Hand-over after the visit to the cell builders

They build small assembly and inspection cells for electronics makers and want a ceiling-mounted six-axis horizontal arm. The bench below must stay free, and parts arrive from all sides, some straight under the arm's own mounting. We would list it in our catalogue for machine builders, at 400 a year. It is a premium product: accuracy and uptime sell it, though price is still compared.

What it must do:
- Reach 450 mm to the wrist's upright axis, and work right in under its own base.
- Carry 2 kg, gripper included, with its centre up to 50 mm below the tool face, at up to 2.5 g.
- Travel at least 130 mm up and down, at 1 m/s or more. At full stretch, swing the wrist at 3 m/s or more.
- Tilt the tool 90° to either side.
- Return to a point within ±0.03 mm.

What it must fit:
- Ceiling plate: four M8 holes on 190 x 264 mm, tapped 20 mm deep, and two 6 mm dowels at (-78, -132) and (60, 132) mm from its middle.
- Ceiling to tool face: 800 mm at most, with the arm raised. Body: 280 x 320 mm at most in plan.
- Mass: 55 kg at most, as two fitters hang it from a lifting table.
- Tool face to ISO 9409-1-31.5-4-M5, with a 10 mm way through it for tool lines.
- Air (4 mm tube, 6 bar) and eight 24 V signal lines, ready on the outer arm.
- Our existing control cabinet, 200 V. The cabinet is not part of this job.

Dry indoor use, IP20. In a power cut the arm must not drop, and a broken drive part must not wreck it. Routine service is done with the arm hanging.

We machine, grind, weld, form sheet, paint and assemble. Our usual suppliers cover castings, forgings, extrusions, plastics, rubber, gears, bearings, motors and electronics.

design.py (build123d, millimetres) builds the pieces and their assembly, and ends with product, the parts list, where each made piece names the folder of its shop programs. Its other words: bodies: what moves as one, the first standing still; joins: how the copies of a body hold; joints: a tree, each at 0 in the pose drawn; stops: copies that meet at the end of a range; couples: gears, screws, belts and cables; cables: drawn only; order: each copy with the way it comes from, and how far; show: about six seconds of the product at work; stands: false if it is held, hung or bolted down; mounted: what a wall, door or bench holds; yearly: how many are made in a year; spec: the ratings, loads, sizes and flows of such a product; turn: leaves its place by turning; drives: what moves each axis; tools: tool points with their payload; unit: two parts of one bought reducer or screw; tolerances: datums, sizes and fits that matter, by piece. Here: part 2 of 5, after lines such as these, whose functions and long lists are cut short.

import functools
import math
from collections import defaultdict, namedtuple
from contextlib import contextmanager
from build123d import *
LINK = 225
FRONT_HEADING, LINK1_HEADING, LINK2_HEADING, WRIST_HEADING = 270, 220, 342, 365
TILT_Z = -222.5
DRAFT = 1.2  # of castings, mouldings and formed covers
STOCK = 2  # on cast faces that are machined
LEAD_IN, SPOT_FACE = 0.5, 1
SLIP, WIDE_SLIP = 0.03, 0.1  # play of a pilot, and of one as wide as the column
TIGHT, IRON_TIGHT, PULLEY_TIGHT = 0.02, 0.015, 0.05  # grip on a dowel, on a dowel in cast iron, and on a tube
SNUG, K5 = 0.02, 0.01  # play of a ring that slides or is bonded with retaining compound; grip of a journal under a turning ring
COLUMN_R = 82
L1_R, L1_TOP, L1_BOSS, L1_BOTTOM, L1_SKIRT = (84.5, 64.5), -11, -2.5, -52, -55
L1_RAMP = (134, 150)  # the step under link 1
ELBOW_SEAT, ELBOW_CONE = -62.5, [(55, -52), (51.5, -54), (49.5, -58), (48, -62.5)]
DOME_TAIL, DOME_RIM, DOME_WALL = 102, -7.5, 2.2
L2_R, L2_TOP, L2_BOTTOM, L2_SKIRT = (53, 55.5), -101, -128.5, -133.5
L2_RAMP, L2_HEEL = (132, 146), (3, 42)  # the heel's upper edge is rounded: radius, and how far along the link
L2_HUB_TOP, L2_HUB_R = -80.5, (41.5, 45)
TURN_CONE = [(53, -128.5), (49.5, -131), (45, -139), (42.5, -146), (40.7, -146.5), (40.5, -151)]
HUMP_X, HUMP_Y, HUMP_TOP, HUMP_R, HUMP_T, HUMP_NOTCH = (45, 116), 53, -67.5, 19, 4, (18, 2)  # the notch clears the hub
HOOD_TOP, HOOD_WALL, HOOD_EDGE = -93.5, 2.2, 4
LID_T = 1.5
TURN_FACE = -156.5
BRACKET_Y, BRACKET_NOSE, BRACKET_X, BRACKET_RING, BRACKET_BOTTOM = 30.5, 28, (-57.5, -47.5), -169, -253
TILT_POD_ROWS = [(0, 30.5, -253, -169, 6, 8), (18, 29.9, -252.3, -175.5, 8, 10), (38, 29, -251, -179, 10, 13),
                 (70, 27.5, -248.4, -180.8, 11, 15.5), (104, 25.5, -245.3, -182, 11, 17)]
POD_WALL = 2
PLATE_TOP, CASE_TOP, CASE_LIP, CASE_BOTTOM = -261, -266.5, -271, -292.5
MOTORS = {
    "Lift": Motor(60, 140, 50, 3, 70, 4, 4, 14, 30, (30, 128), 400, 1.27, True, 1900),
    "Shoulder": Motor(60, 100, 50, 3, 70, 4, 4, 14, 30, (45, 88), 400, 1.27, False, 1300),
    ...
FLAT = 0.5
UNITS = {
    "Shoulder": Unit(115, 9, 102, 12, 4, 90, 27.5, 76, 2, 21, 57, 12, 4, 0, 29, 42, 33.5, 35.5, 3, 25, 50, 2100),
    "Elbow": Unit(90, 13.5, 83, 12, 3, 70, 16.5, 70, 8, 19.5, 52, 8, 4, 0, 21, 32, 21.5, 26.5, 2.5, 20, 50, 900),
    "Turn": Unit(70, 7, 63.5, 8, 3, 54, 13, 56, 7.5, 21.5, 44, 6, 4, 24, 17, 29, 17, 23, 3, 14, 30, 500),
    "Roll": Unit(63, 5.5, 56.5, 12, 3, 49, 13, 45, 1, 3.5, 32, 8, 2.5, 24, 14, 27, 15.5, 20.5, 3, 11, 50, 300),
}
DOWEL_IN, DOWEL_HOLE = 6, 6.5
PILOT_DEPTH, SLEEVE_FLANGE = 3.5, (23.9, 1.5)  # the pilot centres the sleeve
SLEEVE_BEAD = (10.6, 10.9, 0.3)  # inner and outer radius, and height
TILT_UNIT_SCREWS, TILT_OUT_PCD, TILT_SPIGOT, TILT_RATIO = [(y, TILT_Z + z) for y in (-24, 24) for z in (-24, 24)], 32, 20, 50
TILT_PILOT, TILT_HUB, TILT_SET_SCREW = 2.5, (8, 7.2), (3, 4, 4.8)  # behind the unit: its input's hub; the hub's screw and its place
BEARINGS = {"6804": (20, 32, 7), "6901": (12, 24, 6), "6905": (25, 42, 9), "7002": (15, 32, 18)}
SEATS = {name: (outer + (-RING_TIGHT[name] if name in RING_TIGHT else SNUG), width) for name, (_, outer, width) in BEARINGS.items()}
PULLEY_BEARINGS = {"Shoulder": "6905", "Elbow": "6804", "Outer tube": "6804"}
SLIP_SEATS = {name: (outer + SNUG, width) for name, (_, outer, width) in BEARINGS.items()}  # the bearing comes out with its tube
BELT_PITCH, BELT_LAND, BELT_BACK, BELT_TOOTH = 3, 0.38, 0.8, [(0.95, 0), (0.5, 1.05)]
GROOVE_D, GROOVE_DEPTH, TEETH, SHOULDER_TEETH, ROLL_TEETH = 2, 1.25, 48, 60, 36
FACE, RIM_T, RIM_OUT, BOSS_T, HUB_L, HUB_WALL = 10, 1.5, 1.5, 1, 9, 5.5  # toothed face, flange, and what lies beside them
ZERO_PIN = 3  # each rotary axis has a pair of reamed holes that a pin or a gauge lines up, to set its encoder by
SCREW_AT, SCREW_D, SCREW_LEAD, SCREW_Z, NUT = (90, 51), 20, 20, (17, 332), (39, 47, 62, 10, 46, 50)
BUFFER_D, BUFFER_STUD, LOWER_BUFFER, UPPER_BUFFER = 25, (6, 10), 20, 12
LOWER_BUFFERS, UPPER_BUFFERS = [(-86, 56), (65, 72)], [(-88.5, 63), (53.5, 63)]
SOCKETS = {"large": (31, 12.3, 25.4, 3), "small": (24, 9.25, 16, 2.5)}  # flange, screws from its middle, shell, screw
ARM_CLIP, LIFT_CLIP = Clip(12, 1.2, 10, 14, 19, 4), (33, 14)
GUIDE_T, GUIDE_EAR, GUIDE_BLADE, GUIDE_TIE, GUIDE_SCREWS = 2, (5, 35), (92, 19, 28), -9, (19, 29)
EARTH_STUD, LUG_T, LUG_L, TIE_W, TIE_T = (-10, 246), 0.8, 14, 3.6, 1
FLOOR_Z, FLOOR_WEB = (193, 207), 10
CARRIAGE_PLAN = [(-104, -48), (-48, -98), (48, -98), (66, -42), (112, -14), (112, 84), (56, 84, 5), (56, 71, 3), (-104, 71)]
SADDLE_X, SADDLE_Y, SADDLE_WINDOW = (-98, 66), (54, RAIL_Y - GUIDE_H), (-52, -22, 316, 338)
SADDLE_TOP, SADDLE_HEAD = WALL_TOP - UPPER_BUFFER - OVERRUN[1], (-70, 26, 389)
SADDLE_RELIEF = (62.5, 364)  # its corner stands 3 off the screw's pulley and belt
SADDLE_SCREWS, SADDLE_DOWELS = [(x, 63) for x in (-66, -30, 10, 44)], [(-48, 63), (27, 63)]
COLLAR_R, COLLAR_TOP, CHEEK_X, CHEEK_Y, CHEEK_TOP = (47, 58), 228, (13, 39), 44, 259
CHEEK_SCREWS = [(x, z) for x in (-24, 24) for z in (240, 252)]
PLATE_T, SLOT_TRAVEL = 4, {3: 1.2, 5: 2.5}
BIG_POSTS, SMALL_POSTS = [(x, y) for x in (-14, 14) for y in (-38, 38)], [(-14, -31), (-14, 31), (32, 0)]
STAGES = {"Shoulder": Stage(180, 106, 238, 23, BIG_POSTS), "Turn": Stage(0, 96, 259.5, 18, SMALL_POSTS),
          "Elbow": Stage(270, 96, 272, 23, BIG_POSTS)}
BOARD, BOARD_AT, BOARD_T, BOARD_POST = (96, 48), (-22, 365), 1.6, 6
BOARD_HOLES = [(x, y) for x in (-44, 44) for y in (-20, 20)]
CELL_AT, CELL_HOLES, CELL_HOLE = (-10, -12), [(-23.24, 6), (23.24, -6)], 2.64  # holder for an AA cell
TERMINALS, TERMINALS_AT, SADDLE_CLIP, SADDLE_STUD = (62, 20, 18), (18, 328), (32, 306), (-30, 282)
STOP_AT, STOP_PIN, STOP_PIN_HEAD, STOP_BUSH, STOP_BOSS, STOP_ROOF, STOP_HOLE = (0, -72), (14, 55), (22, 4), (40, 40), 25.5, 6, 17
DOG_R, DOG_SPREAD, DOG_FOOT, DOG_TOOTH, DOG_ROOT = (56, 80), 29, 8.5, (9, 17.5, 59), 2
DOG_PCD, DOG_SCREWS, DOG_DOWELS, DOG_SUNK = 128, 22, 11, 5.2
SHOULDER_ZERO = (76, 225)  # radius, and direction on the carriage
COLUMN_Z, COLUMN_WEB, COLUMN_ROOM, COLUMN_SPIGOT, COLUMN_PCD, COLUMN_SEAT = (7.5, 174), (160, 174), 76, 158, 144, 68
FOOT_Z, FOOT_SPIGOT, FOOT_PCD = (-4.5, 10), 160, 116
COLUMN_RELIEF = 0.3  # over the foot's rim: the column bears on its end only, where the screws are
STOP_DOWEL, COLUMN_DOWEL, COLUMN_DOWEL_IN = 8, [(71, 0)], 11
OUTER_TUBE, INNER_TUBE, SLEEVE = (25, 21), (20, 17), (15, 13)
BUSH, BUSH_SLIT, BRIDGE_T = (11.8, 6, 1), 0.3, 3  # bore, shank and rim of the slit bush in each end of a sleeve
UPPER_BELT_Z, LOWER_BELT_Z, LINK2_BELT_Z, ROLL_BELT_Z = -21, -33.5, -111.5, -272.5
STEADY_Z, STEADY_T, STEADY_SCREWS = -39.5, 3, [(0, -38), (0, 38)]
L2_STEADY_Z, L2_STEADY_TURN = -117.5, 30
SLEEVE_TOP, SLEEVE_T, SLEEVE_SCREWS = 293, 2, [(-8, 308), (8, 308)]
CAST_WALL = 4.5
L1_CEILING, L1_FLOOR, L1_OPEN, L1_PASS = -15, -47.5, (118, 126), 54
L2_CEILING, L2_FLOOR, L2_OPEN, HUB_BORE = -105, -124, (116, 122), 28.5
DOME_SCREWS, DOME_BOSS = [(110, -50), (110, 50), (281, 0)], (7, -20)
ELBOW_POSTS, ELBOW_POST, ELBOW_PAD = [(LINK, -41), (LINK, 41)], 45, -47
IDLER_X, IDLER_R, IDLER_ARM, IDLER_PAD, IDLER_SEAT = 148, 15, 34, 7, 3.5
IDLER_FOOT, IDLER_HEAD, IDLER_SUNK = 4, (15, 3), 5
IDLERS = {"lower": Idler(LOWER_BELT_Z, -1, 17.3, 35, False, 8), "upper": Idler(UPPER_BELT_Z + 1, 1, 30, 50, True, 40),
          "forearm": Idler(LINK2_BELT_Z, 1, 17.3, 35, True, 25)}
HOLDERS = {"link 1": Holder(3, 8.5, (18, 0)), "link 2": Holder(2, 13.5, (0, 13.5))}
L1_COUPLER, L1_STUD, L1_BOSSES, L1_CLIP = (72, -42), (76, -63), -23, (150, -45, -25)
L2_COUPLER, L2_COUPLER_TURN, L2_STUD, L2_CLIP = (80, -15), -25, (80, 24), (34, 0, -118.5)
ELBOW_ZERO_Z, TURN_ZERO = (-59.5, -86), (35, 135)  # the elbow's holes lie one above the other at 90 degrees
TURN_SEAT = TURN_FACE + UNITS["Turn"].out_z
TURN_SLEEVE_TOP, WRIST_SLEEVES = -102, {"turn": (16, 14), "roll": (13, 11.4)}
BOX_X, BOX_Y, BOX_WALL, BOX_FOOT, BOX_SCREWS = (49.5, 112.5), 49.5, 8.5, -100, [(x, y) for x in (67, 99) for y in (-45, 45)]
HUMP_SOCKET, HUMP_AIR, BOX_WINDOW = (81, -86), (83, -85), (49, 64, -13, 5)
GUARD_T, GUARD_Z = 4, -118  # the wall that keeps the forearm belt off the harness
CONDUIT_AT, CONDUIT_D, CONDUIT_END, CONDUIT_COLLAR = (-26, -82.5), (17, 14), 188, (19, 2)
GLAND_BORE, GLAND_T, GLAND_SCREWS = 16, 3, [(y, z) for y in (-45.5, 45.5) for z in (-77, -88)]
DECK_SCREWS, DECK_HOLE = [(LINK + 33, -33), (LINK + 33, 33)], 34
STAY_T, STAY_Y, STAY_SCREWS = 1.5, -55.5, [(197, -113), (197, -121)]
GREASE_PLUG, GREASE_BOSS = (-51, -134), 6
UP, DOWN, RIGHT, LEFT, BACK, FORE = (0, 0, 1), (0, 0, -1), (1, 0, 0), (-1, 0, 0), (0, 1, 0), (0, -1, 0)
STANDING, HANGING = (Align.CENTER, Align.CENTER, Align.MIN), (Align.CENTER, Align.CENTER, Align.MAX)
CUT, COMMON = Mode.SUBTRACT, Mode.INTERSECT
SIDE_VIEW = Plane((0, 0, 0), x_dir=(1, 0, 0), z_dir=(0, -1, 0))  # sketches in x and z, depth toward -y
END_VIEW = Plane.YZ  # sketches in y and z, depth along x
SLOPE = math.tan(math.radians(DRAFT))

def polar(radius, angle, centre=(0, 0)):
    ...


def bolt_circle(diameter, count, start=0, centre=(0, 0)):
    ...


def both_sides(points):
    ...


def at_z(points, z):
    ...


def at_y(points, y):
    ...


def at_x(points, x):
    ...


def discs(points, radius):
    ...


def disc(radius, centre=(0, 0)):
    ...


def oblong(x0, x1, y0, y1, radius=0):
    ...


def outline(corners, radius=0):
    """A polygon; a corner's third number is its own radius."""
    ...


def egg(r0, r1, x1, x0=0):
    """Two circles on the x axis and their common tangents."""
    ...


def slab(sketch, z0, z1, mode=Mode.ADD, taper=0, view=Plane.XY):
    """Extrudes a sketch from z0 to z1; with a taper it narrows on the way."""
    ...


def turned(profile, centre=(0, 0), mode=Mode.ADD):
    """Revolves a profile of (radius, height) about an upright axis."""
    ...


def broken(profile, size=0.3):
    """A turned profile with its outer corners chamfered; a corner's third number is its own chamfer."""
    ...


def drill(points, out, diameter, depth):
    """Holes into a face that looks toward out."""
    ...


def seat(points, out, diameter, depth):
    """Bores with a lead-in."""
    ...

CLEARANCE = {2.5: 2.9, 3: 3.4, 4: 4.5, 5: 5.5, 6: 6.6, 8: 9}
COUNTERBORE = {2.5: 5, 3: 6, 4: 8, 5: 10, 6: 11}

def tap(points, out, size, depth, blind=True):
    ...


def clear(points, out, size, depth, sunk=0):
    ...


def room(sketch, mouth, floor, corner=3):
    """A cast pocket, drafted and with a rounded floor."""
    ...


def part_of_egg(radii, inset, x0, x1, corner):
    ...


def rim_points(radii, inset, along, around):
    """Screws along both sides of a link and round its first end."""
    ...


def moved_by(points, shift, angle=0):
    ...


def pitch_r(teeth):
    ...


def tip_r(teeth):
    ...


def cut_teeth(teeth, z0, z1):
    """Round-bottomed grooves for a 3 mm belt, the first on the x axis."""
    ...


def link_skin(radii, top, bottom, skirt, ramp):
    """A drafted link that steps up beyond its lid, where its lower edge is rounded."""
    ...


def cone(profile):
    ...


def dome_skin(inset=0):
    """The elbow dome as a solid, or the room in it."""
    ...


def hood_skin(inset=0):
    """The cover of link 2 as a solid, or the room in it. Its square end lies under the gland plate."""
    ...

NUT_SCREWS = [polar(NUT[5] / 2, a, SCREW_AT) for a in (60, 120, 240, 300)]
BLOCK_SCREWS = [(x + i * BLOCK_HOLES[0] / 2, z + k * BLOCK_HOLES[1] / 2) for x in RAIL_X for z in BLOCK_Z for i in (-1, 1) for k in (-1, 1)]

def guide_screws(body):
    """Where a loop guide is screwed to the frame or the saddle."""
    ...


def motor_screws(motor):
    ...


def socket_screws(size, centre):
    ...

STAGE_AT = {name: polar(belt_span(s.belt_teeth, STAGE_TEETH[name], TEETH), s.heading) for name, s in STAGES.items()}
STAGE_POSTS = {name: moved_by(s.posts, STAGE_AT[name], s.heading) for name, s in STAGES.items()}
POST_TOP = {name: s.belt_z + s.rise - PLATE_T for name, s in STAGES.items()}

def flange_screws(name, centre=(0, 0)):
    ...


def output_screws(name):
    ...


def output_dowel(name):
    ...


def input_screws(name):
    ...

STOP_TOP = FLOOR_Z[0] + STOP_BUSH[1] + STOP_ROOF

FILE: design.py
@functools.cache
def carriage_casting():
    low, web = FLOOR_Z[0] - STOCK, FLOOR_Z[0] + FLOOR_WEB
    with BuildPart() as casting:
        slab(outline(CARRIAGE_PLAN, 10), low, web, taper=DRAFT)
        for pad in (oblong(SADDLE_X[0] - 3, SADDLE_X[1] + 6, SADDLE_Y[0] - 4, 69.5, 4),
                    oblong(SCREW_AT[0] - 20, SCREW_AT[0] + 20.5, SCREW_AT[1] - 31, SCREW_AT[1] + 31.5, 8)):
            slab(pad, web - 1, FLOOR_Z[1] + STOCK, taper=DRAFT)
        slab(disc(COLLAR_R[1]), web - 1, COLLAR_TOP, taper=DRAFT)
        near = [Vector(p).normalized() * (COLLAR_R[1] + 1) for posts in STAGE_POSTS.values() for p in posts if math.hypot(*p) < 70]
        slab(discs(near, 5), web - 1, COLLAR_TOP, taper=DRAFT)  # webs to the nearest posts
        slab(disc(STOP_BOSS, STOP_AT), web - 1, STOP_TOP, taper=DRAFT)
        slab(Pos(*STOP_AT) * oblong(-BIG_POSTS[1][1], BIG_POSTS[1][1], -11, 11), web - 1, STOP_TOP - 2, taper=DRAFT)  # webs to its posts
        for side in (-1, 1):
            slab(oblong(side * CHEEK_X[0], side * CHEEK_X[1], CHEEK_Y - STOCK - 0.5, SADDLE_Y[0] + STOCK + 0.5, 2), web - 1, CHEEK_TOP,
                 taper=DRAFT)
        slab(disc(COLLAR_R[0] + 1), CHEEK_TOP, FLOOR_Z[1] + STOCK, CUT, taper=DRAFT)
        for name, stage in STAGES.items():
            root = 6 + (POST_TOP[name] - web) * SLOPE
            plans = [Pos(0, y) * egg(root, root, 14, -14) for y in (-38, 38)] if stage.posts is BIG_POSTS else [disc(root, p)
                for p in stage.posts]
            for plan in plans:
                slab(Pos(*STAGE_AT[name]) * Rot(0, 0, stage.heading) * plan, web - 1, POST_TOP[name] + STOCK, taper=DRAFT)
        slab(disc(UNITS["Shoulder"].body / 2 - STOCK), FLOOR_Z[1] + STOCK, low, CUT, taper=DRAFT)
    return casting.part


def post_lands(name):
    return discs(STAGE_POSTS[name], 9) if STAGES[name].posts is SMALL_POSTS else Pos(*STAGE_AT[name]) * Rot(0, 0,
        STAGES[name].heading) * (oblong(-23, 23, 29, 47) + oblong(-23, 23, -47, -29))


SADDLE_LAND, NUT_LAND = oblong(-120, 120, SADDLE_Y[0], 90), oblong(SCREW_AT[0] - NUT[4] / 2 - 1, 120, SCREW_AT[1] - 33, 90)
CHEEK_FACES, CHEEK_FOOT = oblong(-CHEEK_X[1] - 1, CHEEK_X[1] + 1, 0, CHEEK_Y), COLLAR_TOP + 4


def make_carriage():
    low, high = FLOOR_Z
    with BuildPart() as carriage:
        add(carriage_casting())
        slab(oblong(-120, 120, -120, 120), low - 5, low, CUT)
        slab(SADDLE_LAND, high, CHEEK_TOP, CUT)
        slab(NUT_LAND, high, high + 5, CUT)
        slab(CHEEK_FACES, CHEEK_FOOT, CHEEK_TOP, CUT)
        clear(at_y(CHEEK_SCREWS, SADDLE_Y[0]), BACK, 6, SADDLE_Y[0] - CHEEK_Y)
        for name in STAGES:
            slab(post_lands(name), POST_TOP[name], POST_TOP[name] + 5, CUT)
            tap(at_z(STAGE_POSTS[name], POST_TOP[name]), UP, 5, 10)
        seat([(0, 0, low)], DOWN, UNITS["Shoulder"].body + SLIP, 20)
        tap(at_z(flange_screws("Shoulder"), low), DOWN, 4, 9)
        drill(at_z([SCREW_AT], low), DOWN, SCREW_D + 2, 20)
        tap(at_z(NUT_SCREWS, high), UP, 5, high - low, blind=False)
        clear(at_z(SADDLE_SCREWS, low), DOWN, 6, high - low, sunk=6.5)
        seat(at_z(SADDLE_DOWELS, high), UP, 6 + TIGHT, high - low)
        tap(at_z(LOWER_BUFFERS, low), DOWN, BUFFER_STUD[0], high - low, blind=False)
        seat(at_z([STOP_AT], low), DOWN, *STOP_BUSH)
        drill(at_z([STOP_AT], STOP_TOP), UP, STOP_HOLE, STOP_ROOF)
        drill(at_z([polar(*SHOULDER_ZERO)], low), DOWN, ZERO_PIN + TIGHT, high - low)
    return carriage.part


BOARD_POSTS = moved_by(BOARD_HOLES, BOARD_AT)
TERMINAL_SCREWS = [(TERMINALS_AT[0] + side * (TERMINALS[0] / 2 - 4), TERMINALS_AT[1]) for side in (-1, 1)]


def make_saddle():
    (x0, x1), (front, back), low, (left, right, top) = SADDLE_X, SADDLE_Y, FLOOR_Z[1], SADDLE_HEAD
    relief, step = SADDLE_RELIEF
    with BuildPart() as saddle:
        slab(outline([(x0, low), (x1, low), (x1, step, 2), (relief, step + x1 - relief, 6), (relief, SADDLE_TOP, 2),
                      (right + 4, SADDLE_TOP, 6), (right, top, 2), (left, top, 2), (left - 4, SADDLE_TOP, 6), (x0, SADDLE_TOP, 2)])
             - oblong(*SADDLE_WINDOW, 8), -back, -front, view=SIDE_VIEW)
        clear(at_y(BLOCK_SCREWS, front), FORE, 5, back - front, sunk=7)
        tap(at_y(BOARD_POSTS + TERMINAL_SCREWS, front), FORE, 3, 8)
        tap(at_y([*SLEEVE_SCREWS, SADDLE_STUD, (SADDLE_CLIP[0], SADDLE_CLIP[1] - ARM_CLIP.ear)], front), FORE, 4, 8)
        tap(at_y(guide_screws("carriage"), back), BACK, 4, 8)
        tap(at_y(CHEEK_SCREWS, front), FORE, 6, back - front, blind=False)
        tap(at_z(SADDLE_SCREWS, low), DOWN, 6, 14)
        seat(at_z(SADDLE_DOWELS, low), DOWN, 6 - TIGHT, 10)
    return saddle.part


def make_encoder_board():
    with BuildPart() as board:
        slab(oblong(-BOARD[0] / 2, BOARD[0] / 2, -BOARD[1] / 2, BOARD[1] / 2) - discs(BOARD_HOLES, 1.6), 0, BOARD_T)
        drill(at_z(moved_by(CELL_HOLES, CELL_AT), BOARD_T), UP, CELL_HOLE, BOARD_T)
    return board.part


# ================================================================ shoulder
COLUMN_SCREWS, FOOT_BOLTS, FOOT_DOWEL = bolt_circle(COLUMN_PCD, 6, 30), bolt_circle(FOOT_PCD, 6), [(0, -FOOT_PCD / 2)]


def dog_holes(angle):
    """The dog stands opposite link 1."""
    return both_sides([polar(DOG_PCD / 2, 180 - angle)])


@functools.cache
def column_casting():
    low, high = COLUMN_Z[0] - STOCK, COLUMN_Z[1] + STOCK
    with BuildPart() as casting:
        slab(disc(COLUMN_R + STOCK + (high - low) * SLOPE), low, high, taper=DRAFT)
        add(room(disc(COLUMN_ROOM), low, COLUMN_WEB[0], 5), mode=CUT)
        root = 5.5 + (COLUMN_WEB[0] - low) * SLOPE
        for angle in range(30, 360, 60):
            slab(Rot(0, 0, angle) * egg(root, root, COLUMN_ROOM - 1, COLUMN_PCD / 2), COLUMN_WEB[0] + 1, low, taper=DRAFT)
        slab(egg(root + 2, root + 2, COLUMN_ROOM - 2, COLUMN_DOWEL[0][0]), COLUMN_WEB[0] + 1, low, taper=DRAFT)
        slab(disc(17), low, high, CUT, taper=DRAFT)
    return casting.part


SHOULDER_FACE = FLOOR_Z[0] - UNITS["Shoulder"].out_z


def column_profile():
    """What the lathe leaves of the casting; the room under the web stays as cast."""
    (low, high), out, face = COLUMN_Z, UNITS["Shoulder"].out_d / 2 + SLIP / 2, SHOULDER_FACE
    spigot, shoulder = (COLUMN_SPIGOT - WIDE_SLIP) / 2, FOOT_Z[1] + COLUMN_RELIEF
    return broken([(20, low, 0), (spigot, low), (spigot, shoulder), (COLUMN_R, shoulder), (COLUMN_R, high), (out, high), (out, face),
                   (20, face)], LEAD_IN)


def make_column():
    with BuildPart() as column:
        add(column_casting())
        turned(column_profile(), mode=COMMON)
        drill([(0, 0, COLUMN_WEB[0])], DOWN, COLUMN_SEAT, STOCK)
        clear(at_z(output_screws("Shoulder"), COLUMN_WEB[0]), DOWN, 4, 20)
        drill(at_z(output_dowel("Shoulder"), SHOULDER_FACE), UP, 4 - TIGHT, DOWEL_IN)
        tap(at_z(dog_holes(DOG_SCREWS), COLUMN_WEB[1]), UP, 5, COLUMN_WEB[1] - COLUMN_WEB[0], blind=False)
        drill(at_z(dog_holes(DOG_DOWELS), COLUMN_WEB[1]), UP, STOP_DOWEL - TIGHT, COLUMN_WEB[1] - COLUMN_WEB[0])
        drill(at_z([polar(SHOULDER_ZERO[0], SHOULDER_ZERO[1] - FRONT_HEADING)], COLUMN_WEB[1]), UP, ZERO_PIN + TIGHT, 8)
        tap(at_z(COLUMN_SCREWS, COLUMN_Z[0]), DOWN, 5, 12)
        drill(at_z(COLUMN_DOWEL, COLUMN_Z[0]), DOWN, STOP_DOWEL - TIGHT, COLUMN_DOWEL_IN)
        with Locations(*at_z(COLUMN_DOWEL, COLUMN_Z[0] + COLUMN_DOWEL_IN)):  # the drill's point
            Cone(STOP_DOWEL / 2 - 0.1, 0, 0.3 * STOP_DOWEL, align=STANDING, mode=CUT)
    return column.part


def make_stop_dog():
    (inner, outer), (width, height, nose) = DOG_R, DOG_TOOTH
    with BuildSketch() as plan:
        add((disc(outer) - disc(inner)) & outline([(0, 0), *both_sides([polar(2 * outer, 180 - DOG_SPREAD)])]))
        fillet([v for v in plan.vertices() if v.Y], 2)
    root = width / 2 + DOG_ROOT
    with BuildPart() as dog:
        slab(oblong(-width / 2, width / 2, 0, height) + oblong(-root, root, 0, DOG_FOOT + DOG_ROOT)
             - discs([(-root, DOG_FOOT + DOG_ROOT), (root, DOG_FOOT + DOG_ROOT)], DOG_ROOT), -outer - 1, -nose, view=END_VIEW)
        slab(plan.sketch, 0, height, COMMON)
        slab(plan.sketch, 0, DOG_FOOT)
        clear(at_z(dog_holes(DOG_SCREWS), DOG_FOOT), UP, 5, DOG_FOOT, sunk=DOG_SUNK)
        drill(at_z(dog_holes(DOG_DOWELS), DOG_FOOT), UP, STOP_DOWEL + TIGHT, DOG_FOOT)
    return dog.part


def column_foot_profile():
    (low, high), (outer, width), spigot = FOOT_Z, SLIP_SEATS["6905"], (FOOT_SPIGOT - WIDE_SLIP) / 2
    return broken([(outer / 2, low), (spigot, low), (spigot, L1_BOSS), (COLUMN_R, L1_BOSS), (COLUMN_R, high), (COLUMN_SPIGOT / 2, high),
                   (COLUMN_SPIGOT / 2, COLUMN_Z[0]),
                   (19, COLUMN_Z[0]), (19, low + width), (outer / 2, low + width)], LEAD_IN)


def make_column_foot():
    with BuildPart() as foot:
        turned(column_foot_profile())
        clear(at_z(COLUMN_SCREWS, FOOT_Z[0]), DOWN, 5, 13, sunk=5.5)
        tap(at_z(FOOT_BOLTS, FOOT_Z[0]), DOWN, 5, 13, blind=False)
        seat(at_z(FOOT_DOWEL, FOOT_Z[0]), DOWN, STOP_DOWEL - TIGHT, 8)
        drill(at_z(COLUMN_DOWEL, FOOT_Z[0]), DOWN, STOP_DOWEL + TIGHT, 13)
    return foot.part


# Pulleys: the belt runs at z = 0, and the flange lies below it. Of the two on a belt in the arm, one is fitted with its flange up:
# so the belt is guided both ways, and is slipped on over an open end.
def pulley_rim(teeth, face=FACE):
    tip = tip_r(teeth)
    return [(tip + RIM_OUT, -face / 2 - RIM_T), (tip + RIM_OUT, -face / 2), (tip, -face / 2), (tip, face / 2, 0)]


def toothed(profile, teeth, face=FACE):
    turned(profile)
    cut_teeth(teeth, -face / 2, face / 2)


HUB_END = -FACE / 2 - RIM_T - HUB_L
SET_SCREW_Z = HUB_END + 3.5
INPUT_Z = {"Shoulder": FLOOR_Z[0] + UNITS["Shoulder"].in_z - STAGES["Shoulder"].belt_z, "Elbow": ELBOW_SEAT + UNITS["Elbow"].in_z
           - LOWER_BELT_Z,
           "Turn": TURN_SEAT + UNITS["Turn"].in_z - LINK2_BELT_Z, "Roll": CASE_BOTTOM + UNITS["Roll"].in_z - ROLL_BELT_Z}
INPUT_WEB, ROLL_FACE = {"Shoulder": 3, "Elbow": 2, "Turn": 3, "Roll": 3}, 7


def input_pulley_profile(name):
    """A pulley that is piloted and screwed on a reducer's input; two of them hold a shaft's bearing."""
    unit, z, web, face = UNITS[name], INPUT_Z[name], INPUT_WEB[name], ROLL_FACE if name == "Roll" else FACE
    rim, pilot, hub = pulley_rim({"Shoulder": SHOULDER_TEETH, "Roll": ROLL_TEETH}.get(name, TEETH), face), (unit.in_d
        + SLIP) / 2, unit.in_d / 2 + 2.5
    if name in ("Shoulder", "Elbow"):
        outer, width = SEATS[PULLEY_BEARINGS[name]]
        shoulder = face / 2 - width
        inside = [(outer / 2, face / 2), (outer / 2, shoulder), (outer / 2 - 1.8, shoulder, 0), (outer / 2 - 1.8, shoulder - 0.5),
                  (unit.bore / 2 + 1.5, shoulder - 0.5, 0), (unit.bore / 2 + 1.5, z + web)]
    else:
        inside = [(unit.in_d / 2, face / 2), (unit.in_d / 2, z + web)]
    return broken([(unit.bore / 2, z + web, 0), (unit.bore / 2, z, 0), (pilot, z), (pilot, z - 2), (hub, z - 2), (hub, rim[0][1]),
                   *rim, *inside] if z - 2 < rim[0][1] - 1 else
                  [(unit.bore / 2, z + web, 0), (unit.bore / 2, z, 0), (pilot, z), (pilot, z - 2), (rim[0][0], z - 2), *rim[1:],
                   *inside])


def input_pulley(name, teeth, face=FACE):
    with BuildPart() as pulley:
        toothed(input_pulley_profile(name), teeth, face)
        size = UNITS[name].in_screw
        clear(at_z(input_screws(name), face / 2), UP, size, face / 2 - INPUT_Z[name], sunk=face / 2 - INPUT_Z[name] - INPUT_WEB[name]
              if name in ("Shoulder", "Elbow") else 0)
    return pulley.part


def make_shoulder_pulley():
    return input_pulley("Shoulder", SHOULDER_TEETH)


def make_elbow_pulley():
    return input_pulley("Elbow", TEETH)


def make_turn_pulley():
    return input_pulley("Turn", TEETH)


def make_roll_pulley():
    return input_pulley("Roll", ROLL_TEETH, ROLL_FACE)


def outer_pulley_profile():
    bore, (outer, width), hub = OUTER_TUBE[0] / 2, SEATS[PULLEY_BEARINGS["Outer tube"]], OUTER_TUBE[0] / 2 + HUB_WALL
    rim = pulley_rim(TEETH)
    return broken([(bore, HUB_END - BOSS_T), (bore + 2, HUB_END - BOSS_T), (bore + 2, HUB_END), (hub, HUB_END), (hub, rim[0][1]), *rim,
                   (outer / 2, FACE / 2), (outer / 2, FACE / 2 - width), (outer / 2 - 1.8, FACE / 2 - width, 0),
                   (outer / 2 - 1.8, FACE / 2 - width - 1), (bore, FACE / 2 - width - 1)])


def bossed_rim(bore):
    """The flange, and the boss under it that bears on a bearing's inner ring."""
    rim = pulley_rim(TEETH)
    return [(bore, rim[0][1] - BOSS_T), (bore + 1.7, rim[0][1] - BOSS_T), (bore + 1.7, rim[0][1]), *rim]


def hub_pulley_profile():
    bore, hub = INNER_TUBE[0] / 2, INNER_TUBE[0] / 2 + HUB_WALL
    return broken([*bossed_rim(bore), (hub, FACE / 2), (hub, -HUB_END), (bore, -HUB_END)])


def pressed_pulley_profile():
    bore = (INNER_TUBE[0] - SNUG - PULLEY_TIGHT) / 2
    return broken([*bossed_rim(bore), (bore, FACE / 2)])


def set_screws(tube):
    """Two in a hub, at right angles, each on its flat: their tops, and the ways that they face."""
    z, reach = SET_SCREW_Z if tube is OUTER_TUBE else -SET_SCREW_Z, tube[0] / 2 + HUB_WALL
    return [((x * reach, y * reach, z), (x, y, 0)) for x, y, _ in (RIGHT, BACK)]


def clamped_pulley(profile, tube):
    with BuildPart() as pulley:
        toothed(profile, TEETH)
        for point, out in set_screws(tube):
            tap([point], out, 4, 7, blind=False)
    return pulley.part


def make_outer_tube_pulley():
    return clamped_pulley(outer_pulley_profile(), OUTER_TUBE)


def make_hub_pulley():
    return clamped_pulley(hub_pulley_profile(), INNER_TUBE)


def make_pressed_pulley():
    with BuildPart() as pulley:
        toothed(pressed_pulley_profile(), TEETH)
    return pulley.part


# Drive tubes: sizes, ends, and the heights of their set screws
TUBES = {
    "outer": (OUTER_TUBE, UPPER_BELT_Z + 3, STAGES["Turn"].belt_z - 3, [UPPER_BELT_Z - SET_SCREW_Z, STAGES["Turn"].belt_z + SET_SCREW_Z]),
    "inner": (INNER_TUBE, LOWER_BELT_Z - FACE / 2, STAGES["Elbow"].belt_z - HUB_END, [STAGES["Elbow"].belt_z - SET_SCREW_Z]),
    "elbow": (INNER_TUBE, LINK2_BELT_Z - FACE / 2, UPPER_BELT_Z - HUB_END, [UPPER_BELT_Z - SET_SCREW_Z]),
}
FLAT_W, SHAFT_BEARING_Z = 5, LINK2_BELT_Z + FACE / 2 + RIM_T + BOSS_T
# Each tube's bearing, and where the lower and the upper one begin. The belts' pull stands still, so every inner ring sits tight
JOURNALS = {
    "outer": ("6905", FOOT_Z[0], STAGES["Shoulder"].belt_z + FACE / 2 - BEARINGS["6905"][2]),
    "inner": ("6804", UPPER_BELT_Z - FACE / 2, STAGES["Turn"].belt_z + FACE / 2 - BEARINGS["6804"][2]),
    "elbow": ("6804", SHAFT_BEARING_Z, LOWER_BELT_Z + FACE / 2 - BEARINGS["6804"][2]),
}


def tube_rounds(name):
    """Diameters from end to end, each with its two heights: the rings slide over the tube as far as their journals."""
    ((outer, _), low, high, _), (kind, *journals) = TUBES[name], JOURNALS[name]
    steps = [low, *[z + k * BEARINGS[kind][2] for z in journals for k in (0, 1)], high]
    return [(outer + (K5 if k % 2 else -SNUG), *ends) for k, ends in enumerate(zip(steps, steps[1:]))]


def drive_tube(name):
    (outer, inner), low, high, flats = TUBES[name]
    skin = [(d / 2, z, LEAD_IN * (z in (low, high))) for d, *ends in tube_rounds(name) for z in ends]
    with BuildPart() as tube:
        turned(broken([(inner / 2, low, 0), *skin, (inner / 2, high, 0)]))
        for z in flats:
            slab(oblong(outer / 2 - FLAT, outer, -outer, outer) + oblong(-outer, outer, outer / 2 - FLAT, outer), z - FLAT_W / 2,
                 z + FLAT_W / 2, CUT)
    return tube.part


def make_outer_tube():
    return drive_tube("outer")


def make_inner_tube():
    return drive_tube("inner")


def make_elbow_shaft():
    return drive_tube("elbow")


ELBOW_SLEEVE_TOP = ELBOW_PAD + ELBOW_POST + BRIDGE_T
SLEEVE_ENDS = {"shoulder": (STEADY_Z - STEADY_T, SLEEVE_TOP + 1), "elbow": (L2_STEADY_Z - STEADY_T, ELBOW_SLEEVE_TOP + 0.5)}


def cable_sleeve(name):
    with BuildPart() as sleeve:
        slab(disc(SLEEVE[0] / 2) - disc(SLEEVE[1] / 2), *SLEEVE_ENDS[name])
    return sleeve.part


def make_shoulder_sleeve():
    return cable_sleeve("shoulder")


def make_elbow_sleeve():
    return cable_sleeve("elbow")


def bend(corner, radius, thickness, start):
    """The section of a right-angled bend about its centre."""
    return (disc(radius + thickness, corner) - disc(radius, corner)) & Pos(*corner) * Rot(0, 0, start) * oblong(0, 20, 0, 20)


SLEEVE_ARM = (15, 2, 315)  # half width, bend radius, top of the flange


def sleeve_arm_leaves():
    half, radius, top = SLEEVE_ARM
    arm = outline([(-half, SADDLE_Y[0] - SLEEVE_T - radius), (-half, -13, 8), (half, -13, 8),
                   (half, SADDLE_Y[0] - SLEEVE_T - radius)]) - disc(SLEEVE[0] / 2 + 0.05)
    return arm, outline([(-half, SLEEVE_TOP + radius), (half, SLEEVE_TOP + radius), (half, top, 4), (-half, top, 4)]) - discs(SLEEVE_SCREWS,
        CLEARANCE[4] / 2)


def make_sleeve_arm():
    (half, radius, _), (arm, flange) = SLEEVE_ARM, sleeve_arm_leaves()
    with BuildPart() as bracket:
        slab(arm, SLEEVE_TOP - SLEEVE_T, SLEEVE_TOP)
        slab(bend((SADDLE_Y[0] - SLEEVE_T - radius, SLEEVE_TOP + radius), radius, SLEEVE_T, -90), -half, half, view=END_VIEW)
        slab(flange, -SADDLE_Y[0], SLEEVE_T - SADDLE_Y[0], view=SIDE_VIEW)
    return bracket.part


def loop_guide_leaves():
    """The ear, and the blade: narrow where the column and its dog pass it, and with a neck for its tie."""
    (half, reach), (length, narrow, wide), root, neck = GUIDE_EAR, GUIDE_BLADE, 2 * GUIDE_T, TIE_W / 2 + 0.4
    ear = outline([(-half, -reach, 2), (half, -reach, 2), (half, -root), (-half, -root)])
    blade = outline([(GUIDE_TIE - 5, root, 1), (length, root, 2), (length, narrow, 2), (length / 3, narrow), (length / 5, wide),
                     (GUIDE_TIE + neck, wide), (GUIDE_TIE + neck, wide - TIE_T), (GUIDE_TIE - neck, wide - TIE_T), (GUIDE_TIE - neck, wide),
                     (GUIDE_TIE - 5, wide, 1)])
    return ear - discs([(0, -y) for y in GUIDE_SCREWS], CLEARANCE[4] / 2), blade


def make_loop_guide():
    (ear, blade), root = loop_guide_leaves(), 2 * GUIDE_T
    with BuildPart() as guide:
        slab(ear, 0, GUIDE_T)
        slab(bend((-root, root), GUIDE_T, GUIDE_T, -90), -GUIDE_EAR[0], GUIDE_EAR[0], view=END_VIEW)
        slab(blade, 0, GUIDE_T, view=SIDE_VIEW)
    return guide.part


def make_sleeve_bridge():
    posts = moved_by(ELBOW_POSTS, (-LINK, 0))
    y = posts[1][1] + 5
    with BuildPart() as bridge:
        slab(outline([(-6, -y), (6, -y), (14, 0), (6, y), (-6, y), (-14, 0)], 4) - disc(SLEEVE[0] / 2 + 0.05)
             - discs(posts, CLEARANCE[4] / 2), 0, BRIDGE_T)
    return bridge.part


def make_sleeve_steady():
    """An acetal bearing for a sleeve's free end."""
    with BuildPart() as steady:
        slab(outline([(-6, -44), (6, -44), (15, 0), (6, 44), (-6, 44), (-15, 0)], 4) - disc(SLEEVE[0] / 2 + 0.1)
             - discs(STEADY_SCREWS, CLEARANCE[3] / 2), 0, STEADY_T)
    return steady.part


def idler_profile():
    (outer, width), half = SEATS["6901"], FACE / 2
    return broken([(outer / 2 - 1.7, -half - 1), (IDLER_R + RIM_OUT, -half - 1), (IDLER_R + RIM_OUT, -half, 0), (IDLER_R, -half),
                   (IDLER_R, half), (IDLER_R + RIM_OUT, half, 0), (IDLER_R + RIM_OUT, half + 1),
                   (outer / 2, half + 1), (outer / 2, -width / 2), (outer / 2 - 1.7, -width / 2)])


def make_idler():
    with BuildPart() as idler:
        turned(idler_profile())
    return idler.part


IDLER_ARM_Z = -BEARINGS["6901"][2] / 2 - IDLER_FOOT  # the arm's face, from the idler's middle


def idler_stud_profile():
    (bore, _, width), (head, height) = BEARINGS["6901"], IDLER_HEAD
    journal, low = (bore - SNUG) / 2, IDLER_ARM_Z + 0.2
    return broken([(0, low), (journal, low), (journal, width / 2), (head / 2, width / 2), (head / 2, width / 2 + height),
                   (0, width / 2 + height)])

def make_idler_stud():
    """It ends short of the arm, so that its screw clamps the bearing on the spacer."""
    with BuildPart() as stud:
        turned(idler_stud_profile())
        clear([(0, 0, BEARINGS["6901"][2] / 2 + IDLER_HEAD[1])], UP, 4, 20, sunk=IDLER_SUNK)
    return stud.part


def idler_spacer_profile():
    bore = BEARINGS["6901"][0] / 2
    return broken([(bore, 0), (IDLER_HEAD[0] / 2, 0), (IDLER_HEAD[0] / 2, IDLER_FOOT), (bore, IDLER_FOOT)], 0.2)


def make_idler_spacer():
    with BuildPart() as spacer:
        turned(idler_spacer_profile())
    return spacer.part


def make_idler_arm():
    with BuildPart() as arm:
        slab(egg(IDLER_HEAD[0] / 2, IDLER_PAD, IDLER_ARM), 0, PLATE_T)
        tap([(0, 0, PLATE_T)], UP, 4, PLATE_T, blind=False)
        tap([(IDLER_ARM, 0, PLATE_T)], UP, 5, PLATE_T, blind=False)
    return arm.part


def idler_at(name):
    return IDLER_X, IDLERS[name].side * round(pitch_r(TEETH) - IDLERS[name].press + BELT_BACK + IDLER_R, 2)


def idler_boss(name):
    """The top of the boss that an idler's arm is screwed on."""
    z, side, _, swing, hangs, _ = IDLERS[name]
    return *polar(IDLER_ARM, side * swing, idler_at(name)), z - IDLER_ARM_Z if hangs else z + IDLER_ARM_Z - PLATE_T


def machine_idler_boss(name, bottom):
    x, y, z = idler_boss(name)
    slab(disc(9, (x, y)), z, z + 5, CUT)
    clear([(x, y, bottom)], DOWN, 5, z - bottom, sunk=IDLER_SEAT)


def coupler_screws(body, centre=(0, 0), angle=0):
    return moved_by([Vector(HOLDERS[body].screw) * side for side in (-1, 1)], centre, angle)


# ================================================================ link 1
L1_LID_SCREWS = rim_points(L1_R, 7, (-2, 60, 120), 141) + [(L1_OPEN[1] + 4, 0)]
L2_LID_SCREWS = rim_points(L2_R, 6.5, (0, 52, 124), 148) + [(L2_OPEN[1] + 4, 0)]


L1_CLIP_SCREW, L2_CLIP_SCREW = [(x, y - ARM_CLIP.ear) for x, y, _ in (L1_CLIP, L2_CLIP)]
L1_ZERO, L2_ZERO = (LINK, -ELBOW_CONE[2][0], ELBOW_ZERO_Z[0]), (-L2_HUB_R[0] - 2, 0, ELBOW_ZERO_Z[1])
L1_FLOOR_BOSSES, L1_HUNG_BOSSES = [idler_boss("lower"), idler_boss("upper")], [*coupler_screws("link 1", L1_COUPLER), L1_STUD]


def floor_bosses(floor, tops):
    for x, y, z in tops:
        slab(disc(IDLER_PAD + (z - floor) * SLOPE, (x, y)), floor - 1, z + STOCK, taper=DRAFT)


@functools.cache
def link1_casting():
    skirt, seat_z, elbow = L1_SKIRT - STOCK, ELBOW_SEAT - STOCK, (LINK, 0)
    with BuildPart() as boss:
        slab(egg(*L1_R, LINK), L1_TOP, L1_BOSS + STOCK, taper=DRAFT)
        turned([(0, L1_TOP), (L1_R[0] + 11, L1_TOP), (L1_R[0] + 3, L1_TOP + 3.5), (L1_R[0] + 0.4, L1_BOSS - 1),
                (L1_R[0] + 0.2, L1_BOSS + STOCK), (0, L1_BOSS + STOCK)], mode=COMMON)
    with BuildPart() as link:
        add(link_skin(L1_R, L1_TOP, L1_BOTTOM, skirt, (L1_RAMP[0] - 8, L1_RAMP[1])))
        add(boss.part)
        turned(cone([*ELBOW_CONE, (ELBOW_CONE[-1][0] - 0.5, seat_z)]), elbow)
        add(room(part_of_egg(L1_R, CAST_WALL + 1, -LINK, L1_OPEN[1], 8), skirt, L1_CEILING), mode=CUT)
        add(room(part_of_egg(L1_R, CAST_WALL, L1_OPEN[0], 2 * LINK, 8), L1_TOP, L1_FLOOR), mode=CUT)
        slab(discs(L1_LID_SCREWS[:-1], 6), L1_CEILING + 1, skirt, taper=DRAFT)
        slab(discs(L1_LID_SCREWS[-1:], 6), L1_FLOOR + 3, skirt, taper=DRAFT)
        slab(discs(STEADY_SCREWS, 6), L1_CEILING + 1, STEADY_Z - STOCK, taper=DRAFT)
        slab(discs(DOME_SCREWS[:2], 7.5), L1_CEILING + 1, DOME_BOSS[1] - 4, taper=DRAFT)
        slab(oblong(DOME_SCREWS[2][0] - 6.5, LINK + L1_R[1] - 2, -7, 7, 3), L1_FLOOR - 1, DOME_BOSS[1], taper=DRAFT)
        slab(disc(46.5, elbow), L1_FLOOR - 1, ELBOW_PAD + STOCK, taper=DRAFT)
        floor_bosses(L1_FLOOR, L1_FLOOR_BOSSES)
        x, y = L1_CLIP_SCREW
        slab(oblong(x - 6, x + 6, y - 9, y + 6, 3), L1_FLOOR - 1, L1_CLIP[2], taper=DRAFT)
        slab(discs(L1_HUNG_BOSSES, 5.5), L1_CEILING + 1, L1_BOSSES - STOCK, taper=DRAFT)
        slab(disc(L1_PASS / 2 + 0.5), L1_BOSS + STOCK, L1_CEILING - 1, CUT, taper=DRAFT)
        slab(disc(UNITS["Elbow"].body / 2 - STOCK, elbow), ELBOW_PAD + STOCK, seat_z, CUT, taper=DRAFT)
    return link.part


def make_link_one():
    elbow = (LINK, 0)
    with BuildPart() as link:
        add(link1_casting())
        slab(disc(L1_R[0] + 5), L1_BOSS, L1_BOSS + 5, CUT)
        seat([(0, 0, L1_BOSS)], UP, FOOT_SPIGOT, L1_BOSS - FOOT_Z[0])
        slab(oblong(-LINK, L1_RAMP[1], -LINK, LINK), L1_SKIRT - 5, L1_SKIRT, CUT)
        clear(at_z(FOOT_BOLTS, L1_CEILING), DOWN, 5, 12, sunk=SPOT_FACE)
        seat(at_z(FOOT_DOWEL, FOOT_Z[0]), UP, STOP_DOWEL + TIGHT, 12)
        tap(at_z(L1_LID_SCREWS, L1_SKIRT), DOWN, 3, 6)
        slab(discs(STEADY_SCREWS, 7), STEADY_Z - 5, STEADY_Z, CUT)
        tap(at_z(STEADY_SCREWS, STEADY_Z), DOWN, 3, 8)
        slab(disc(55, elbow), ELBOW_SEAT - 5, ELBOW_SEAT, CUT)
        seat([(*elbow, ELBOW_SEAT)], DOWN, UNITS["Elbow"].body + SLIP, 20)
        tap(at_z(flange_screws("Elbow", elbow), ELBOW_SEAT), DOWN, 3, 8)
        slab(disc(47.3, elbow), ELBOW_PAD, ELBOW_PAD + 5, CUT)
        tap(at_z(ELBOW_POSTS, ELBOW_PAD), UP, 4, 7.5)
        for name in ("lower", "upper"):
            machine_idler_boss(name, L1_BOTTOM)
        tap(at_z([L1_CLIP_SCREW], L1_CLIP[2]), UP, ARM_CLIP.screw, 8)
        drill([L1_ZERO], FORE, ZERO_PIN + TIGHT, 5)
        slab(discs(L1_HUNG_BOSSES, 6.5), L1_BOSSES - 5, L1_BOSSES, CUT)
        tap(at_z(coupler_screws("link 1", L1_COUPLER), L1_BOSSES), DOWN, 3, 6)
        tap(at_z([L1_STUD], L1_BOSSES), DOWN, 4, 6.5)
        drill(at_z(DOME_SCREWS[:2], L1_TOP), UP, COUNTERBORE[4], L1_TOP - DOME_BOSS[1])
        clear(at_z(DOME_SCREWS, L1_SKIRT), DOWN, 3, DOME_BOSS[1] - L1_SKIRT, sunk=DOME_BOSS[1] - 3.5 - L1_SKIRT)
    return link.part


def link_lid(radii, ramp, screws):
    with BuildPart() as lid:
        slab(part_of_egg(radii, 1.2, -LINK, ramp[0] + 1, 4) - discs(screws, CLEARANCE[3] / 2), 0, LID_T)
    return lid.part


def make_link_one_lid():
    return link_lid(L1_R, L1_RAMP, L1_LID_SCREWS)


@functools.cache
def dome_outside():
    with BuildPart() as dome:
        slab(part_of_egg(L1_R, 0, DOME_TAIL, 2 * LINK, 3), L1_TOP, DOME_RIM, taper=5)
        add(dome_skin())
    return dome.part


def make_dome():
    with BuildPart() as bosses:
        slab(discs(DOME_SCREWS, DOME_BOSS[0] / 2), L1_TOP, DOME_BOSS[1], taper=DRAFT)
        slab(discs(DOME_SCREWS, DOME_BOSS[0] / 2), L1_TOP, DOME_RIM - 1)
        add(dome_skin(DOME_WALL / 2) & Pos(*DOME_SCREWS[2], DOME_RIM - 1) * Cone(DOME_BOSS[0] / 2, DOME_BOSS[0] / 2 + 20 * SLOPE, 20,
            align=STANDING, mode=Mode.PRIVATE))
    with BuildPart() as dome:
        add(dome_outside())
        slab(part_of_egg(L1_R, DOME_WALL, DOME_TAIL + DOME_WALL, 2 * LINK, 1), L1_TOP, DOME_RIM - DOME_WALL, CUT, taper=5)
        add(dome_skin(DOME_WALL), mode=CUT)
        add(bosses.part)
        slab(discs(DOME_SCREWS[:2], 1.2), DOME_BOSS[1], DOME_RIM - 2, CUT, taper=0.5)
        slab(disc(1.2, DOME_SCREWS[2]), DOME_BOSS[1], DOME_RIM + 1.5, CUT, taper=0.5)
    return dome.part


# ================================================================ link 2
ELBOW_FACE = ELBOW_SEAT - UNITS["Elbow"].out_z
HUB_WEB, TURN_FLOOR = -92, TURN_SEAT - UNITS["Turn"].flange
L2_STEADY_SCREWS = moved_by(STEADY_SCREWS, (0, 0), L2_STEADY_TURN)
BOX_PAD, BOX_BOSS = oblong(BOX_X[0] + 0.5, BOX_X[1], -BOX_Y, BOX_Y, 3), L2_CEILING - 8


def grease_boss():
    """Round under its plug, and drafted from the link above it."""
    y, z = GREASE_PLUG
    with BuildPart() as boss:
        slab(oblong(LINK - 7, LINK + 7, y - 1.5, -40), L2_BOTTOM + 1, z - 7, taper=DRAFT)
        slab(Pos(LINK, z) * Rot(0, 0, 90) * egg(GREASE_BOSS, GREASE_BOSS + 10 * SLOPE, 10), 40, 60, COMMON, view=SIDE_VIEW)
    return boss.part


@functools.cache
def link2_casting():
    skirt, wrist, hub_top = L2_SKIRT - STOCK, (LINK, 0), L2_HUB_TOP + STOCK
    with BuildPart() as link:
        add(link_skin(L2_R, L2_TOP, L2_BOTTOM, skirt, (L2_RAMP[0] - 5, L2_RAMP[1])))
        turned([(0, L2_TOP), (L2_HUB_R[1] + 2, L2_TOP), (L2_HUB_R[1] - 0.3, L2_TOP + 2), (L2_HUB_R[0] - 0.3, hub_top), (0, hub_top)])
        turned(cone(TURN_CONE), wrist)
        slab(BOX_PAD, L2_TOP, BOX_FOOT + STOCK, taper=DRAFT)
        slab(oblong(STAY_SCREWS[0][0] - 22, STAY_SCREWS[0][0] + 9, STAY_Y - 2.2, STAY_Y + 5, 2), L2_TOP, L2_BOTTOM + 1, taper=DRAFT)
        add(grease_boss())
        add(room(part_of_egg(L2_R, CAST_WALL + 0.5, -LINK, L2_OPEN[1], 6), skirt, L2_CEILING), mode=CUT)
        add(room(part_of_egg(L2_R, CAST_WALL, L2_OPEN[0], 2 * LINK, 6), L2_TOP, L2_FLOOR), mode=CUT)
        add(room(disc(37), L2_CEILING - 1, HUB_WEB), mode=CUT)
        slab(disc(21), HUB_WEB + 1, SHAFT_BEARING_Z - STOCK, taper=DRAFT)
        slab(discs(L2_LID_SCREWS[:-1], 5.7), L2_CEILING + 1, skirt, taper=DRAFT)
        slab(discs(L2_LID_SCREWS[-1:], 5.7), L2_FLOOR, skirt, taper=DRAFT)
        slab(discs(BOX_SCREWS, 6.5), L2_CEILING + 1, BOX_BOSS, taper=DRAFT)
        for x, y in moved_by(DECK_SCREWS, (-LINK, 0)):
            reach = math.hypot(x, y)
            slab(Pos(*wrist) * Rot(0, 0, math.copysign(45, y)) * (disc(6.5, (reach, 0)) + oblong(reach, reach + 7, -6.5, 6.5)),
                 L2_FLOOR - 1, L2_TOP, taper=DRAFT)
        floor_bosses(L2_FLOOR, [idler_boss("forearm")])
        slab(discs(L2_STEADY_SCREWS, 5), HUB_WEB + 1, L2_STEADY_Z - STOCK, taper=DRAFT)
        slab(disc(5, L2_CLIP_SCREW), HUB_WEB + 1, L2_CLIP[2], taper=DRAFT)
        x0, x1, y0, y1 = BOX_WINDOW
        slab(oblong(x0 - GUARD_T, x1 + GUARD_T, y0 - GUARD_T, y1 + GUARD_T, 1), L2_CEILING + 1, GUARD_Z, taper=DRAFT)
        slab(oblong(x0 - 9, x1 + 0.3, y0 - 0.3, y1 + 0.3, 3), GUARD_Z, L2_CEILING, CUT, taper=DRAFT)
        slab(oblong(*BOX_WINDOW, 3), L2_CEILING, BOX_FOOT + STOCK, CUT, taper=DRAFT)
        slab(disc(12), hub_top, SHAFT_BEARING_Z - STOCK, CUT, taper=DRAFT)
        slab(disc(UNITS["Turn"].od / 2 - STOCK, wrist), L2_FLOOR + 1, TURN_FLOOR + STOCK, CUT, taper=DRAFT)
        slab(disc(UNITS["Turn"].out_d / 2 - STOCK, wrist), L2_FLOOR, TURN_CONE[-1][1], CUT, taper=DRAFT)
    return link.part


def heel_waste():
    """The heel's edge lies on the parting, so its round is milled."""
    radius, reach = L2_HEEL
    with BuildPart() as rounded:
        slab(egg(*[r + 0.1 for r in L2_R], LINK), L2_TOP, L2_BOTTOM, taper=DRAFT)
        fillet(rounded.faces().sort_by(Axis.Z)[-1].edges(), radius)
    with BuildPart() as waste:
        slab(oblong(-LINK, reach, -LINK, LINK), L2_TOP - radius, L2_TOP)
        add(rounded.part, mode=CUT)
    return waste.part


def make_link_two():
    wrist, (outer, width) = (LINK, 0), SLIP_SEATS["6804"]
    with BuildPart() as link:
        add(link2_casting())
        add(heel_waste(), mode=CUT)
        slab(disc(L2_HUB_R[1]), L2_HUB_TOP, L2_HUB_TOP + 5, CUT)
        seat([(0, 0, L2_HUB_TOP)], UP, UNITS["Elbow"].out_d + SLIP, L2_HUB_TOP - ELBOW_FACE)
        slab(oblong(-LINK, L2_RAMP[1], -LINK, LINK), L2_SKIRT - 5, L2_SKIRT, CUT)
        slab(disc(22), SHAFT_BEARING_Z - 5, SHAFT_BEARING_Z, CUT)
        seat([(0, 0, SHAFT_BEARING_Z)], DOWN, outer, width)
        drill([(0, 0, SHAFT_BEARING_Z)], DOWN, HUB_BORE, 30)
        clear(at_z(output_screws("Elbow"), HUB_WEB), DOWN, 4, 12, sunk=0.5)
        drill(at_z(output_dowel("Elbow"), ELBOW_FACE), UP, 4 - TIGHT, DOWEL_IN)
        tap(at_z(L2_LID_SCREWS, L2_SKIRT), DOWN, 3, 6)
        slab(BOX_PAD, BOX_FOOT, BOX_FOOT + 5, CUT)
        clear(at_z(BOX_SCREWS, BOX_BOSS), DOWN, 3, BOX_FOOT - BOX_BOSS, sunk=SPOT_FACE)
        tap(at_z(DECK_SCREWS, L2_TOP), UP, 3, 8)
        seat([(*wrist, L2_FLOOR)], UP, UNITS["Turn"].od + SLIP, L2_FLOOR - TURN_FLOOR)
        drill([(*wrist, TURN_FLOOR)], UP, UNITS["Turn"].out_d + 1, 10)
        tap(at_z(flange_screws("Turn", wrist), TURN_FLOOR), UP, 3, 10, blind=False)
        machine_idler_boss("forearm", L2_BOTTOM)
        slab(discs(L2_STEADY_SCREWS, 6), L2_STEADY_Z - 5, L2_STEADY_Z, CUT)
        tap(at_z(L2_STEADY_SCREWS, L2_STEADY_Z), DOWN, 3, 8)
        tap(at_z([L2_CLIP_SCREW], L2_CLIP[2]), DOWN, ARM_CLIP.screw, 8)
        drill([L2_ZERO], LEFT, ZERO_PIN + TIGHT, 7)
        drill(at_z([polar(TURN_ZERO[0], TURN_ZERO[1] + 90, wrist)], TURN_CONE[-1][1]), DOWN, ZERO_PIN + TIGHT, 6)
        tap(at_z(coupler_screws("link 2", L2_COUPLER, L2_COUPLER_TURN), BOX_FOOT), UP, 3, BOX_FOOT - L2_CEILING, blind=False)
        tap(at_z([L2_STUD], BOX_FOOT), UP, 4, BOX_FOOT - L2_CEILING, blind=False)
        slab(oblong(STAY_SCREWS[0][0] - 30, STAY_SCREWS[0][0] + 15, STAY_Y - 5, STAY_Y), L2_TOP + 1, L2_BOTTOM, CUT)
        tap(at_y(STAY_SCREWS, STAY_Y), FORE, 3, 7, blind=False)
        drill([(LINK, GREASE_PLUG[0] - 3, GREASE_PLUG[1])], FORE, COUNTERBORE[4], 3)
        tap([(LINK, *GREASE_PLUG)], FORE, 4, 8)
        drill([(LINK, *GREASE_PLUG)], FORE, 3.3, 18)
    return link.part


def make_link_two_lid():
    return link_lid(L2_R, L2_RAMP, L2_LID_SCREWS)


DECK_WELL = L2_TOP + HOOD_WALL


@functools.cache
def hood_outside():
    with BuildPart() as hood:
        add(hood_skin())
        slab(discs(DECK_SCREWS, 3.6), HOOD_TOP, DECK_WELL, CUT, taper=3)
    return hood.part


def make_hood():
    with BuildPart() as hood:
        add(hood_outside())
        add(hood_skin(HOOD_WALL), mode=CUT)
        slab(discs(DECK_SCREWS, 5.5), HOOD_TOP - 1.5, L2_TOP, taper=3)
        slab(discs(DECK_SCREWS, 3.6), HOOD_TOP, DECK_WELL, CUT, taper=3)
        slab(disc(DECK_HOLE / 2, (LINK, 0)), L2_TOP, HOOD_TOP + 1, CUT, taper=DRAFT)
        clear(at_z(DECK_SCREWS, DECK_WELL), UP, 3, 5)
    return hood.part


BOX_TOP, HUMP_BEND = HUMP_TOP - HUMP_T, (HUMP_X[0] + HUMP_R, HUMP_TOP - HUMP_R)
BOX_THREADS = [(BOX_TOP, UP, 7), (BOX_FOOT, DOWN, 9)]  # for the lid's screws, and for those that hold the box on the link


def hump_lid_leaves():
    """The top, and the leg that stands behind the box."""
    (x, z), (half, high) = HUMP_BEND, HUMP_NOTCH
    return (outline([(x, -HUMP_Y, 0), (HUMP_X[1], -HUMP_Y), (HUMP_X[1], HUMP_Y), (x, HUMP_Y, 0)], 1),
            oblong(-HUMP_Y, HUMP_Y, BOX_FOOT, z) - oblong(-half, half, BOX_FOOT - 5, BOX_FOOT + high, 1))


def make_hump_lid():
    """With the elbow straight its screws lie clear of link 1, and under it the plugs, the earth screw and the fittings' backs."""
    top, leg = hump_lid_leaves()
    with BuildPart() as lid:
        slab(top, BOX_TOP, HUMP_TOP)
        slab(bend(HUMP_BEND, HUMP_R - HUMP_T, HUMP_T, 90), -HUMP_Y, HUMP_Y, view=SIDE_VIEW)
        slab(leg, HUMP_X[0], HUMP_X[0] + HUMP_T, view=END_VIEW)
        clear(at_z(BOX_SCREWS, HUMP_TOP), UP, 3, HUMP_T)
    return lid.part


def make_connector_box():
    (x0, x1), inner = BOX_X, BOX_Y - BOX_WALL
    with BuildPart() as box:
        slab(outline([(x0, BOX_FOOT), (x1, BOX_FOOT), (x1, BOX_TOP), (x0, BOX_TOP, HUMP_R - HUMP_T + 0.5)]), -BOX_Y, BOX_Y, view=SIDE_VIEW)
        slab(oblong(0, x1 - 6, -inner, inner, 8), BOX_FOOT, BOX_TOP, CUT)
        for z, out, depth in BOX_THREADS:
            tap(at_z(BOX_SCREWS, z), out, 3, depth)
        drill(at_y([HUMP_SOCKET], -BOX_Y), FORE, SOCKETS["small"][2] + 0.5, BOX_WALL)
        tap(at_y(socket_screws("small", HUMP_SOCKET), -BOX_Y), FORE, 2.5, BOX_WALL, blind=False)
        tap(at_y([HUMP_AIR], BOX_Y), BACK, 8, BOX_WALL, blind=False)
        drill(at_x([CONDUIT_AT], x1), RIGHT, CONDUIT_COLLAR[0] + 0.5, CONDUIT_COLLAR[1])
        drill(at_x([CONDUIT_AT], x1), RIGHT, GLAND_BORE, 8)
        tap(at_x(GLAND_SCREWS, x1), RIGHT, 3, 6)
    return box.part


def make_gland_plate():
    """The end of the hump. It holds the conduit's collar in, and the hood's end down."""
    with BuildPart() as plate:
        slab(oblong(-HUMP_Y, HUMP_Y, HOOD_TOP, BOX_TOP - 0.2, 1) - disc(CONDUIT_D[0] / 2 + 0.2, CONDUIT_AT)
             - discs(GLAND_SCREWS, CLEARANCE[3] / 2), 0, GLAND_T)
    return plate.part


STAY_X, STAY_TOP, TIE_X = (175, 190, 205), CONDUIT_AT[1] - CONDUIT_D[0] / 2, 182
STAY_BEND = (STAY_Y + STAY_T, STAY_TOP - 2 * STAY_T)  # its centre


def harness_stay_leaves():
    (x0, x1, x2), (y, z), mid = STAY_X, STAY_BEND, CONDUIT_AT[0]
    leaf = outline([(x0, z), (x0, -126, 3), (x2, -126, 3), (x2, -106, 5), (x1, -106, 2), (x1, z)]) - discs(STAY_SCREWS, CLEARANCE[3] / 2)
    return leaf, outline([(x0, y), (x1, y), (x1, mid + 5, 2), (x0, mid + 5, 2)]) - oblong(TIE_X - 2.5, TIE_X + 2.5, mid - 8, mid - 5, 0.5)


def make_harness_stay():
    leaf, tab = harness_stay_leaves()
    with BuildPart() as stay:
        slab(leaf, -STAY_Y, -STAY_Y + STAY_T, view=SIDE_VIEW)
        slab(bend(STAY_BEND, STAY_T, STAY_T, 90), STAY_X[0], STAY_X[1], view=END_VIEW)
        slab(tab, STAY_TOP - STAY_T, STAY_TOP)
    return stay.part


def wrist_sleeve_profile(name):
    (outer, inner), length, (flange, thickness) = WRIST_SLEEVES[name], WRIST_SLEEVE_L[name], SLEEVE_FLANGE
    bead_in, bead_out, relief = SLEEVE_BEAD
    return broken([(inner / 2, relief), (bead_in, relief), (bead_in, 0, 0), (bead_out, 0, 0), (bead_out, relief), (flange / 2, relief),
                   (flange / 2, thickness), (outer / 2, thickness), (outer / 2, length, 0), (inner / 2, length)])


SPIGOT_H = PILOT_DEPTH - SLEEVE_FLANGE[1]
ROLL_FACE_Z = CASE_BOTTOM - UNITS["Roll"].out_z
WRIST_SLEEVE_L = {"turn": TURN_SLEEVE_TOP - TURN_FACE - SPIGOT_H, "roll": PLATE_TOP - ROLL_FACE_Z - SPIGOT_H}


def wrist_sleeve(name):
    with BuildPart() as sleeve:
        turned(wrist_sleeve_profile(name))
    return sleeve.part


def make_turn_sleeve():
    return wrist_sleeve("turn")


def make_roll_sleeve():
    return wrist_sleeve("roll")


# ================================================================ wrist
TILT_OUT_SCREWS, TILT_DOWEL = bolt_circle(TILT_OUT_PCD, 6, 0, (0, TILT_Z)), [polar(TILT_OUT_PCD / 2, 90, (0, TILT_Z))]
TILT_MOTOR_SCREWS = moved_by(motor_screws(MOTORS["Tilt"]), (0, TILT_Z))
TILT_KEY_WAY = (BRACKET_X[1] - TILT_SET_SCREW[2], BRACKET_Y, TILT_Z)  # a plugged hole, for the set screw of the reducer's input
TILT_POD_Y = TILT_POD_ROWS[0][1] - POD_WALL - 0.3
